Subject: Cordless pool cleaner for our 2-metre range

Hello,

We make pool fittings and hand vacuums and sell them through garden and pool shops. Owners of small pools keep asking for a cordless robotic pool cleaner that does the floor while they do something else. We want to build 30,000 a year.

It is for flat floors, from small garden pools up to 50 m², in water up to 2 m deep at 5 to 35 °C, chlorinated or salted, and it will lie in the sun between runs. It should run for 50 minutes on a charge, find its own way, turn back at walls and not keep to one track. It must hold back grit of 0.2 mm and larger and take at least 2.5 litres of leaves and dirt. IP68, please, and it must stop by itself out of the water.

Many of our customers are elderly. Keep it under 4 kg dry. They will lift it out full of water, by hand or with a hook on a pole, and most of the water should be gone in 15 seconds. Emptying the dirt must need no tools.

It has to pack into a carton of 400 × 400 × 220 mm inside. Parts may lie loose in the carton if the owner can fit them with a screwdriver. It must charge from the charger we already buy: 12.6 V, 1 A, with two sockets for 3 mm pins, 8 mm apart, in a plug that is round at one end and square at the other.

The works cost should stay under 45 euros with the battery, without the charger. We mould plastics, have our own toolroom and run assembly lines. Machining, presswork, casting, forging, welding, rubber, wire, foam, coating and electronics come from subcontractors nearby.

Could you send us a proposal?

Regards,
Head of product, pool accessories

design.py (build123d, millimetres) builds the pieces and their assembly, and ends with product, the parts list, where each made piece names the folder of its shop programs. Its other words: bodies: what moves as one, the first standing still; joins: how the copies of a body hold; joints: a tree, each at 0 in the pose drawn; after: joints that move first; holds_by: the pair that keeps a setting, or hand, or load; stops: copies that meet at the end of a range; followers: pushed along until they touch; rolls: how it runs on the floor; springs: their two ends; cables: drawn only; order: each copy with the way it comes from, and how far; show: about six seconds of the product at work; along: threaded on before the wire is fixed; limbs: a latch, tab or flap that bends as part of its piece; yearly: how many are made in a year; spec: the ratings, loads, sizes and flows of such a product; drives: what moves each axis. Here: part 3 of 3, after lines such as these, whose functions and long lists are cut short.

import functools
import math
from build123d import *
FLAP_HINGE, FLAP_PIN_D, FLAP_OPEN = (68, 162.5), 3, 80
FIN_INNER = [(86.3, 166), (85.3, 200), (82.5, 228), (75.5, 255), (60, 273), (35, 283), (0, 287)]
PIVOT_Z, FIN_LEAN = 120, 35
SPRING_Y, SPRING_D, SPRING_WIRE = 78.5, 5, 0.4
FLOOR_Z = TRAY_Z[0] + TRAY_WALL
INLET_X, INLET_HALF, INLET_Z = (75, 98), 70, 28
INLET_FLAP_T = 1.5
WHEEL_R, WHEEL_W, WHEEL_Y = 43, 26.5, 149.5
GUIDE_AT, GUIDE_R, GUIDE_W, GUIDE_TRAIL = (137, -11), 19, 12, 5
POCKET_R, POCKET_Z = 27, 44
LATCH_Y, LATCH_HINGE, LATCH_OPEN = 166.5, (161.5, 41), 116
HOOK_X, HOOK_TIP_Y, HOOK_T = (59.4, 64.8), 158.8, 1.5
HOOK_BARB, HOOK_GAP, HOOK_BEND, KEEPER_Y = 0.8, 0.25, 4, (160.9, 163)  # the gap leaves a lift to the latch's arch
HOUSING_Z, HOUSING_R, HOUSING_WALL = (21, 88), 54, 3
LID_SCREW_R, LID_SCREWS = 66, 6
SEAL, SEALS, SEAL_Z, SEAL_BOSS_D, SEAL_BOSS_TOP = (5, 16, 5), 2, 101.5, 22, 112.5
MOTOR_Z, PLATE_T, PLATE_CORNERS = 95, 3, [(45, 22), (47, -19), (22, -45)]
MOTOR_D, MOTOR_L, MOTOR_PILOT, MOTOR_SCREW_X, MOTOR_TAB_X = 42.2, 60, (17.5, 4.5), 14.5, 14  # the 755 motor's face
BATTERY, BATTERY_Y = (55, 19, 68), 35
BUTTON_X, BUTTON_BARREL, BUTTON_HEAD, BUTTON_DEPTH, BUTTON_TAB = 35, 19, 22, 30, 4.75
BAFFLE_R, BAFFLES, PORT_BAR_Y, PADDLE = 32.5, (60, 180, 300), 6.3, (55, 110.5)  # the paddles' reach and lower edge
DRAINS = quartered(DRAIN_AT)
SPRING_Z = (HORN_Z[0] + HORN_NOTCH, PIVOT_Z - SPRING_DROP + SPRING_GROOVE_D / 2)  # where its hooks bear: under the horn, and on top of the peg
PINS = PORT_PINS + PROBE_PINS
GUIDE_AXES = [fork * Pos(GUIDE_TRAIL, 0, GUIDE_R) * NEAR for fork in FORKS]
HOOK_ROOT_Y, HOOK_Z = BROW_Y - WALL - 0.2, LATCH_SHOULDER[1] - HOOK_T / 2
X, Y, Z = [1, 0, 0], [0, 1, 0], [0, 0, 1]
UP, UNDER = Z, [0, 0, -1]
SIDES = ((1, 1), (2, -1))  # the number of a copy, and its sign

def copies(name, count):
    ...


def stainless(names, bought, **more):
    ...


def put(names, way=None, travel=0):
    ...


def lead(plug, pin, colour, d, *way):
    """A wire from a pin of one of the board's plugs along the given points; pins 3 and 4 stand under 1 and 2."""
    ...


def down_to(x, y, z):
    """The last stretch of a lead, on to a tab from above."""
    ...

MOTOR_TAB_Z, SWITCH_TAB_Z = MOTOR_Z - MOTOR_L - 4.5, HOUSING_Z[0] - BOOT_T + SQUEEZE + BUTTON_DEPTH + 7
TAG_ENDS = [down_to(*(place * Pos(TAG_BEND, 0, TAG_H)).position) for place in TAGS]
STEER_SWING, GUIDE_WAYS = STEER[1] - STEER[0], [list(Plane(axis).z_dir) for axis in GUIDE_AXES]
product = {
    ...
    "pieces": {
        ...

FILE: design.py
        **stainless([f"{what} screw" for what in ("Strip", "Ballast", "Bumper", "Cover", "Fin", "Cap", "Board", "Tether", "Diverter", "Chamber", "Bezel")], "TAPPING 2.9x9.5"),
        **stainless(["Wheel screw", "Mount screw", "Housing screw", "Carrier screw"], "TAPPING 3.5x13"),
        **stainless(["Motor screw"], "ISO10642 M4x8"), **stainless(["Impeller nut", "Pin nut"], "ISO10511 M3"),
        **stainless(["Ballast washer", "Slinger", "Tether washer"], "large washer ISO7093 M4, 12 x 1, stainless", grams=0.8),
        **stainless(["Wheel washer"], "penny washer M4, 16 x 1.2, stainless", grams=1.8),
        **stainless(["Stem clip"], "DIN6799 5"),
    },
    "bodies": {
        "frame": ["Tray-1"],
        "rotor": ["Motor shaft-1", "Slinger-1", "Impeller-1", "Impeller nut-1"],
        "diverter": ["Diverter-1", "Diverter cap-1", *copies("Diverter screw", len(BAFFLES))],
        "fin": ["Fin-1", *copies("Fin pivot", 2), *copies("Fin screw", 2)],
        "button": ["Power button-1"],
        **{f"outlet flap {k}": [f"Outlet flap-{k}"] for k, _ in SIDES},
        **{f"latch {k}": [f"Latch-{k}"] for k, _ in SIDES},
        **{f"side wheel {k}": [f"Side wheel-{k}", f"Hub cap-{k}"] for k, _ in SIDES},
        **{f"fork {k}": [f"Guide fork-{k}", f"Guide axle-{k}", f"Stem clip-{k}"] for k, _ in SIDES},
        **{f"guide wheel {k}": [f"Guide wheel-{k}"] for k, _ in SIDES},
    },
    "joins": [
        ["Filter frame-1", "Filter mesh-1", "overmould"],
        ["Battery pad-1", "Battery-1", "glue"],  # self-adhesive
        ["Filter gasket-1", "Drive housing-1", "press"],  # stretched on
        *([seal, "Drive lid-1", "press"] for seal in copies("Shaft seal", SEALS)),
        ["Port plug-1", "Drive housing-1", "press"],
        *([valve, "Tray-1", "press"] for valve in copies("Drain valve", len(DRAINS))),
        *([pin, "Tray-1", "press"] for pin in copies("Latch pin", 4)),  # knurled
        *([f"Guide axle-{k}", f"Guide fork-{k}", "press"] for k, _ in SIDES),  # knurled
        *([f"Hub cap-{k}", f"Side wheel-{k}", "snap"] for k, _ in SIDES),
        *([f"Scraper-{k}", "Tray-1", "press"] for k, _ in SIDES),
    ],
    "joints": [
        {"name": "impeller", "type": "hinge", "on": "frame", "moves": "rotor", "at": [0, 0, MOTOR_Z], "axis": Z},
        {"name": "fin", "type": "hinge", "on": "frame", "moves": "fin", "at": [0, 0, PIVOT_Z], "axis": Y, "range": [-FIN_LEAN, FIN_LEAN]},
        {"name": "diverter", "type": "hinge", "on": "frame", "moves": "diverter", "at": [0, 0, SEAL_BOSS_TOP - 5], "axis": Z},
        {"name": "button", "type": "slide", "on": "frame", "moves": "button", "at": [BUTTON_X, 0, HOUSING_Z[0] - 2], "axis": Z, "range": [0, 2.5]},
        *({"name": f"outlet flap {k}", "type": "hinge", "on": "frame", "moves": f"outlet flap {k}", "at": [s * FLAP_HINGE[0], 0, FLAP_HINGE[1]], "axis": [0, -s, 0], "range": [0, FLAP_OPEN], "holds_by": "load"} for k, s in SIDES),
        *({"name": f"latch {k}", "type": "hinge", "on": "frame", "moves": f"latch {k}", "at": [0, -s * LATCH_HINGE[0], LATCH_HINGE[1]], "axis": [s, 0, 0], "range": [0, LATCH_OPEN],
           "holds_by": [f"Latch-{k}", "Bumper-1"], "after": {f"hook {k}.{j}": HOOK_BEND for j, _ in SIDES}} for k, s in SIDES),
        *({"name": f"side wheel {k}", "type": "hinge", "on": "frame", "moves": f"side wheel {k}", "at": [0, -s * WHEEL_Y, WHEEL_R], "axis": Y} for k, s in SIDES),
        # Each fork swings in the slot that it is set to. It is reset by pulling its clip and refitting it half round, which is no joint here
        *({"name": f"steer {k}", "type": "hinge", "on": "frame", "moves": f"fork {k}", "at": [s * GUIDE_AT[0], s * GUIDE_AT[1], POCKET_Z + 5], "axis": [0, 0, s], "range": [0, STEER_SWING], "holds_by": "load"} for k, s in SIDES),
        *({"name": f"guide wheel {k}", "type": "hinge", "on": f"fork {k}", "moves": f"guide wheel {k}", "at": list(GUIDE_AXES[k - 1].position), "axis": GUIDE_WAYS[k - 1]} for k, _ in SIDES),
    ],
    "stops": [
        *({"joint": "fin", "at": s * FIN_LEAN, "between": ["Fin pivot-1", "Shell-1"]} for _, s in SIDES),
        *({"joint": f"outlet flap {k}", "at": at, "between": [f"Outlet flap-{k}", other]} for k, _ in SIDES for at, other in ((0, f"Outlet bezel-{k}"), (FLAP_OPEN, "Top cover-1"))),
        *({"joint": f"steer {k}", "at": at, "between": [f"Guide fork-{k}", "Tray-1"]} for k, _ in SIDES for at in (0, STEER_SWING)),
    ],
    "followers": [{"joint": "diverter", "between": ["Diverter-1", "Fin pivot-1", "Fin pivot-2"], "toward": 1, "runs_on": 180}],  # one lug, which the two pivots stop in turn
    "limbs": [
        *({"name": f"inlet flap {k}", "of": f"Inlet flap-{k}", "box": [[INLET_X[0], -INLET_HALF - 6, -1], [INLET_X[1] + 6, INLET_HALF + 6, 5]],
           "at": [s * INLET_X[0], 0, INLET_Z + INLET_FLAP_T / 2], "axis": [0, -s, 0], "range": [0, 50]} for k, s in SIDES),
        *({"name": f"hook {k}.{j}", "of": f"Latch-{k}", "box": [[t * sum(HOOK_X) / 2 - 3, HOOK_Z - WHEEL_R - 2, HOOK_TIP_Y - LATCH_Y - 1], [t * sum(HOOK_X) / 2 + 3, HOOK_Z - WHEEL_R + 2, HOOK_ROOT_Y - LATCH_Y]],
           "at": [s * t * sum(HOOK_X) / 2, -s * HOOK_ROOT_Y, HOOK_Z], "axis": [s, 0, 0], "range": [0, HOOK_BEND]} for k, s in SIDES for j, t in SIDES),
    ],
    "springs": [{"copy": f"Fin spring-{k}", "from": ["frame", [0, -s * SPRING_Y, SPRING_Z[0]]], "to": ["fin", [0, -s * SPRING_Y, SPRING_Z[1]]]} for k, s in SIDES],
    # No wheel is driven: the pump moves 1.8 L/s, its jet leaves one outlet through 1090 mm2, 15 degrees above level, and some 2.6 N push the robot along at about 15 m/min.
    # The fin's drag is then 70 N mm, and 52 trip the catch; at a wall the springs lift the fin with 18 N mm against 8 of friction.
    "rolls": {"along": X, "wheels": [[f"{what} wheel {k}", f"{what.capitalize()} wheel-{k}"] for what in ("side", "guide") for k, _ in SIDES]},
    "drives": [{"joint": "impeller", "by": ["Pump motor-1", "Motor shaft-1"], "rated": 0.076, "peak": 0.15, "speed": 15000}],

    # Battery rail, 11.1 V, 2.7 A running, 5 A at the stall cut-out: pack > battery leads > 6.3 A fuse > button leads > power switch, which cuts all.
    # Motor: switched rail > full bridge with current sense, on the board > motor leads. It has no brake or encoder.
    # Each half turn of the diverter dips the current. After a minute without a dip the robot is stuck, and the controller runs the pump backward for 4 s:
    # the swirl takes the lug back to the other pivot, whatever the fin does, and a weak jet leaves by the other outlet.
    # Logic rail, 5 V, 40 mA, from the board's regulator: controller, buzzer, and the two water probes on the probe leads.
    # Lamp in the power switch, 15 mA: switched rail > button leads 4 and 3 > transistor. It shows on, low battery and fault; the charger has its own.
    # Charger, 12.6 V, 1 A: contact pins 1 and 2 > solder tags > charger leads > 2 A fuse > blocking diode > pack.
    "cables": [
        # Each lead to the housing has a loop, so that it can be plugged in with the lid held 55 clear.
        lead("battery", 1, "red", 1.8, (-16, -46.5, 76), (-30, -38, 76), (-40, -18, 76), (-41, 10, 76), (-38, 25, 76), (-32, BATTERY_Y - 3.5, 76), (-BATTERY[0] / 2 + 0.3, BATTERY_Y - 2.5, 76)),
        lead("battery", 2, "black", 1.8, (-11, -48, 79), (-29, -40, 80), (-40, -18, 80), (-41, 10, 80), (-39, 26, 80), (-33, BATTERY_Y - 1.5, 80), (-BATTERY[0] / 2, BATTERY_Y, 80)),
        lead("button", 1, "red", 1.8, (11, -48, 79), (23, -44, 82), (35, -34, 83), (43, -17, 84), (43, 5, 87), (42, 17, 84), (42, 17, 74), (41, 5, 71), *down_to(BUTTON_X + BUTTON_TAB, 0, SWITCH_TAB_Z)),
        lead("button", 2, "red", 1.8, (15, -47, 76), (26, -41, 77), (35, -31, 78), (38, -17, 79), (34, 4, 86), (32, 16, 84), (31, 16, 74), (30, 5, 71), *down_to(BUTTON_X - BUTTON_TAB, 0, SWITCH_TAB_Z)),
        lead("button", 3, "blue", 1.2, (10, -48, 69), (22, -44, 67), (36, -33, 68), (44, -16, 72), (47, 2, 78), (46, 11, 77), (37, 11, 70), *down_to(BUTTON_X, BUTTON_TAB, SWITCH_TAB_Z)),
        lead("button", 4, "orange", 1.2, (14, -47, 72), (25, -41, 72), (35, -31, 73), (40, -16, 75), (39, -3, 81), (37, 7, 78), (35, 0, 70), *down_to(BUTTON_X, -BUTTON_TAB, SWITCH_TAB_Z)),
        lead("motor", 1, "black", 1.8, (4, -48, 38), (1, -44, 30), (-2, -33, 28), (-9, -17, 28), (-MOTOR_TAB_X, -1.8, MOTOR_TAB_Z)),
        lead("motor", 2, "red", 1.8, (8, -48, 38), (6, -44, 30), (6, -33, 28), (10, -17, 28), (MOTOR_TAB_X, -1.8, MOTOR_TAB_Z)),
        lead("charger", 1, "red", 1.4, (-29, -40, 64), (-36, -33, 61), (-41, -20, 60), (-44, 0, 66), (-42, 18, 63), (-40, 22, 53), (-38, 13, 46), *TAG_ENDS[0]),
        lead("charger", 2, "black", 1.4, (-24, -42, 62), (-31, -37, 56), (-38, -25, 53), (-35, -2, 57), (-31, 14, 59), (-29, 14, 49), (-35, -3, 47), *TAG_ENDS[1]),
        lead("probes", 1, "yellow", 1.2, (-20, -40, 45), (-19, -44, 56), (-11, -46, 65), (-6, -46, 58), (-15, -42, 48), *TAG_ENDS[3]),
        lead("probes", 2, "yellow", 1.2, (-12, -40, 42), (-3, -43, 52), (6, -45, 62), (15, -45, 62), (19, -42, 50), *TAG_ENDS[2]),
    ],
    "order": [
        {"group": "motor", "steps": [put("Motor plate-1"), put(["Pump motor-1", "Motor shaft-1"], UNDER, 45), put(copies("Motor screw", 2), UP, 50)]},
        {"group": "board", "steps": [put("Carrier-1"), put("Control board-1", [0, -1, 0], 20), put(copies("Board screw", 4), [0, -1, 0], 20)]},
        {"group": "switch", "steps": [put(["Power switch-1", "Power button-1"]), put("Button boot-1", UNDER, 12)]},
        *({"group": f"pin {k + 1}", "steps": [put(f"Contact pin-{k + 1}"), put(f"Pin seal-{k + 1}", UP, 12)]} for k in range(len(PINS))),
        {"group": "housing", "steps": [
            put("Drive housing-1"), *(put(f"@pin {k + 1}", UNDER, 25) for k in range(len(PINS))), put(copies("Solder tag", len(PINS)), UP, 70), put(copies("Pin nut", len(PINS)), UP, 70),
            put("@switch", UNDER, 55), put("Switch nut-1", UP, 70), put("Port plug-1", UNDER, 15), put("Tether washer-1", UNDER, 10), put("Tether screw-1", UNDER, 15),
            put("Battery-1", UP, 70), put("Battery pad-1", UP, 10), put("Filter gasket-1", UNDER, 70)]},
        *({"group": f"outlet {k}", "steps": [put(f"Outlet bezel-{k}"), put(f"Outlet flap-{k}", UP, 35)]} for k, _ in SIDES),
        {"group": "chamber", "steps": [put("Pump chamber-1"), *(put(f"@outlet {k}", [s, 0, 0], 35) for k, s in SIDES), put(copies("Bezel screw", 4), UP, 15)]},
        {"group": "drive unit", "steps": [
            put("Drive lid-1"), *(put(seal, UP, 30) for seal in copies("Shaft seal", SEALS)), put("Housing seal-1", UNDER, 15), put("@motor", UNDER, 50), put("@board", UNDER, 70), put(copies("Carrier screw", 4), UNDER, 80),
            put("@housing", UNDER, 70), put(copies("Housing screw", LID_SCREWS), UNDER, 90), put("Slinger-1", UP, 25), put("Diverter-1", UP, 35), put("Impeller-1", UP, 55),
            put("Impeller nut-1", UP, 45), put("Diverter cap-1", UP, 10), put(copies("Diverter screw", len(BAFFLES)), UP, 15), put("@chamber", UP, 50), put(copies("Chamber screw", 4), UP, 60)]},
        {"group": "top", "steps": [
            put("Shell-1"), put("Top cover-1", UP, 40), put(copies("Cover screw", 4), UNDER, 95), put(copies("Fin pivot", 2), UNDER, 90),
            put(copies("End cap", 2), UNDER, 50), put(copies("Cap screw", 4), UNDER, 60), *({"put": [f"Fin spring-{k}"], "path": [[12, 0, 0], [0, 0, -30]]} for k, _ in SIDES),
            put("@drive unit", UNDER, 100), put(copies("Mount screw", 4), UNDER, 130), put("Bumper-1", UNDER, 110), put(copies("Bumper screw", 8), UNDER, 80)]},
        *({"group": f"guide {k}", "steps": [put(f"Guide fork-{k}"), put(f"Guide wheel-{k}", UNDER, 35), put(f"Guide axle-{k}", GUIDE_WAYS[k - 1], 25)]} for k, _ in SIDES),
        {"group": "filter", "steps": [put("Filter frame-1"), put("Filter mesh-1", UP, 5)]},
        put("Tray-1"), put(copies("Inlet flap", 2), UP, 70), put(copies("Flap strip", 2), UP, 70), put(copies("Strip screw", 6), UP, 75),
        put(copies("Ballast plate", 2), UP, 80), put(copies("Ballast washer", 2), UP, 75), put(copies("Ballast screw", 2), UP, 80), put(copies("Scraper", 2), UNDER, 15),
        put(copies("Drain screen", len(DRAINS)), UP, 60), put(copies("Drain valve", len(DRAINS)), UNDER, 20),
        *(step for k, s in SIDES for step in (
            put(f"@guide {k}", UNDER, 65), {"put": [f"Stem clip-{k}"], "path": [[-s * 12, 0, 0], [0, 0, 40]]},
            put(f"Side wheel-{k}", [0, -s, 0], 35), put(f"Wheel washer-{k}", [0, -s, 0], 20), put(f"Wheel screw-{k}", [0, -s, 0], 30), put(f"Hub cap-{k}", [0, -s, 0], 15))),
        put("@filter", UP, 35), put("@top", UP, 90),
        *(step for k, s in SIDES for step in (put(f"Latch-{k}", [0, -s, 0], 25), put(f"Latch pin-{2 * k - 1}", [s, 0, 0], 115), put(f"Latch pin-{2 * k}", [-s, 0, 0], 115))),
        put("Fin-1", UP, 45), *(put(f"Fin screw-{k}", [-s, 0, 0], 14) for k, s in SIDES),
    ],
    "show": [
        {"move": {"impeller": 720, "outlet flap 1": 45, "inlet flap 1": 40, "inlet flap 2": 40}, "seconds": 0.8, "steady": True},
        {"move": {"impeller": 2160, "roll": -260, "fin": 25, "steer 1": STEER_SWING, "steer 2": STEER_SWING}, "seconds": 1.8, "steady": True},
        {"move": {"impeller": 2880, "fin": 0, "outlet flap 1": 0}, "seconds": 0.8, "steady": True},
        {"move": {"impeller": 3240, "outlet flap 2": 45}, "seconds": 0.4, "steady": True},
        {"move": {"impeller": 4680, "roll": 0, "fin": -25, "steer 1": 0, "steer 2": 0}, "seconds": 1.8, "steady": True},
        {"move": {"impeller": 5040, "fin": 0, "outlet flap 2": 0, "inlet flap 1": 0, "inlet flap 2": 0}, "seconds": 0.7},
    ],
    "spec": {
        "grams": 3600, "volts": 11.1, "watts": 30, "ip": 68, "run_hours": 0.83, "depth_m": 2, "rpm": 2500, "celsius": [5, 35], "use": "swimming pool, under water, outdoor",
        "loads": [{"on": "Fin-1", "newtons": 115, "way": UP, "at": [0, 0, FIN_INNER[-1][1]]}],  # lifted by the fin, full of water
        "flows": [{"of": "water", "bar": 0.05, "in": [sum(INLET_X) / 2, 0, FLOOR_Z], "out": [85, 0, 145], "open": {"inlet flap 1": 40, "outlet flap 1": 45}}],
    },
}
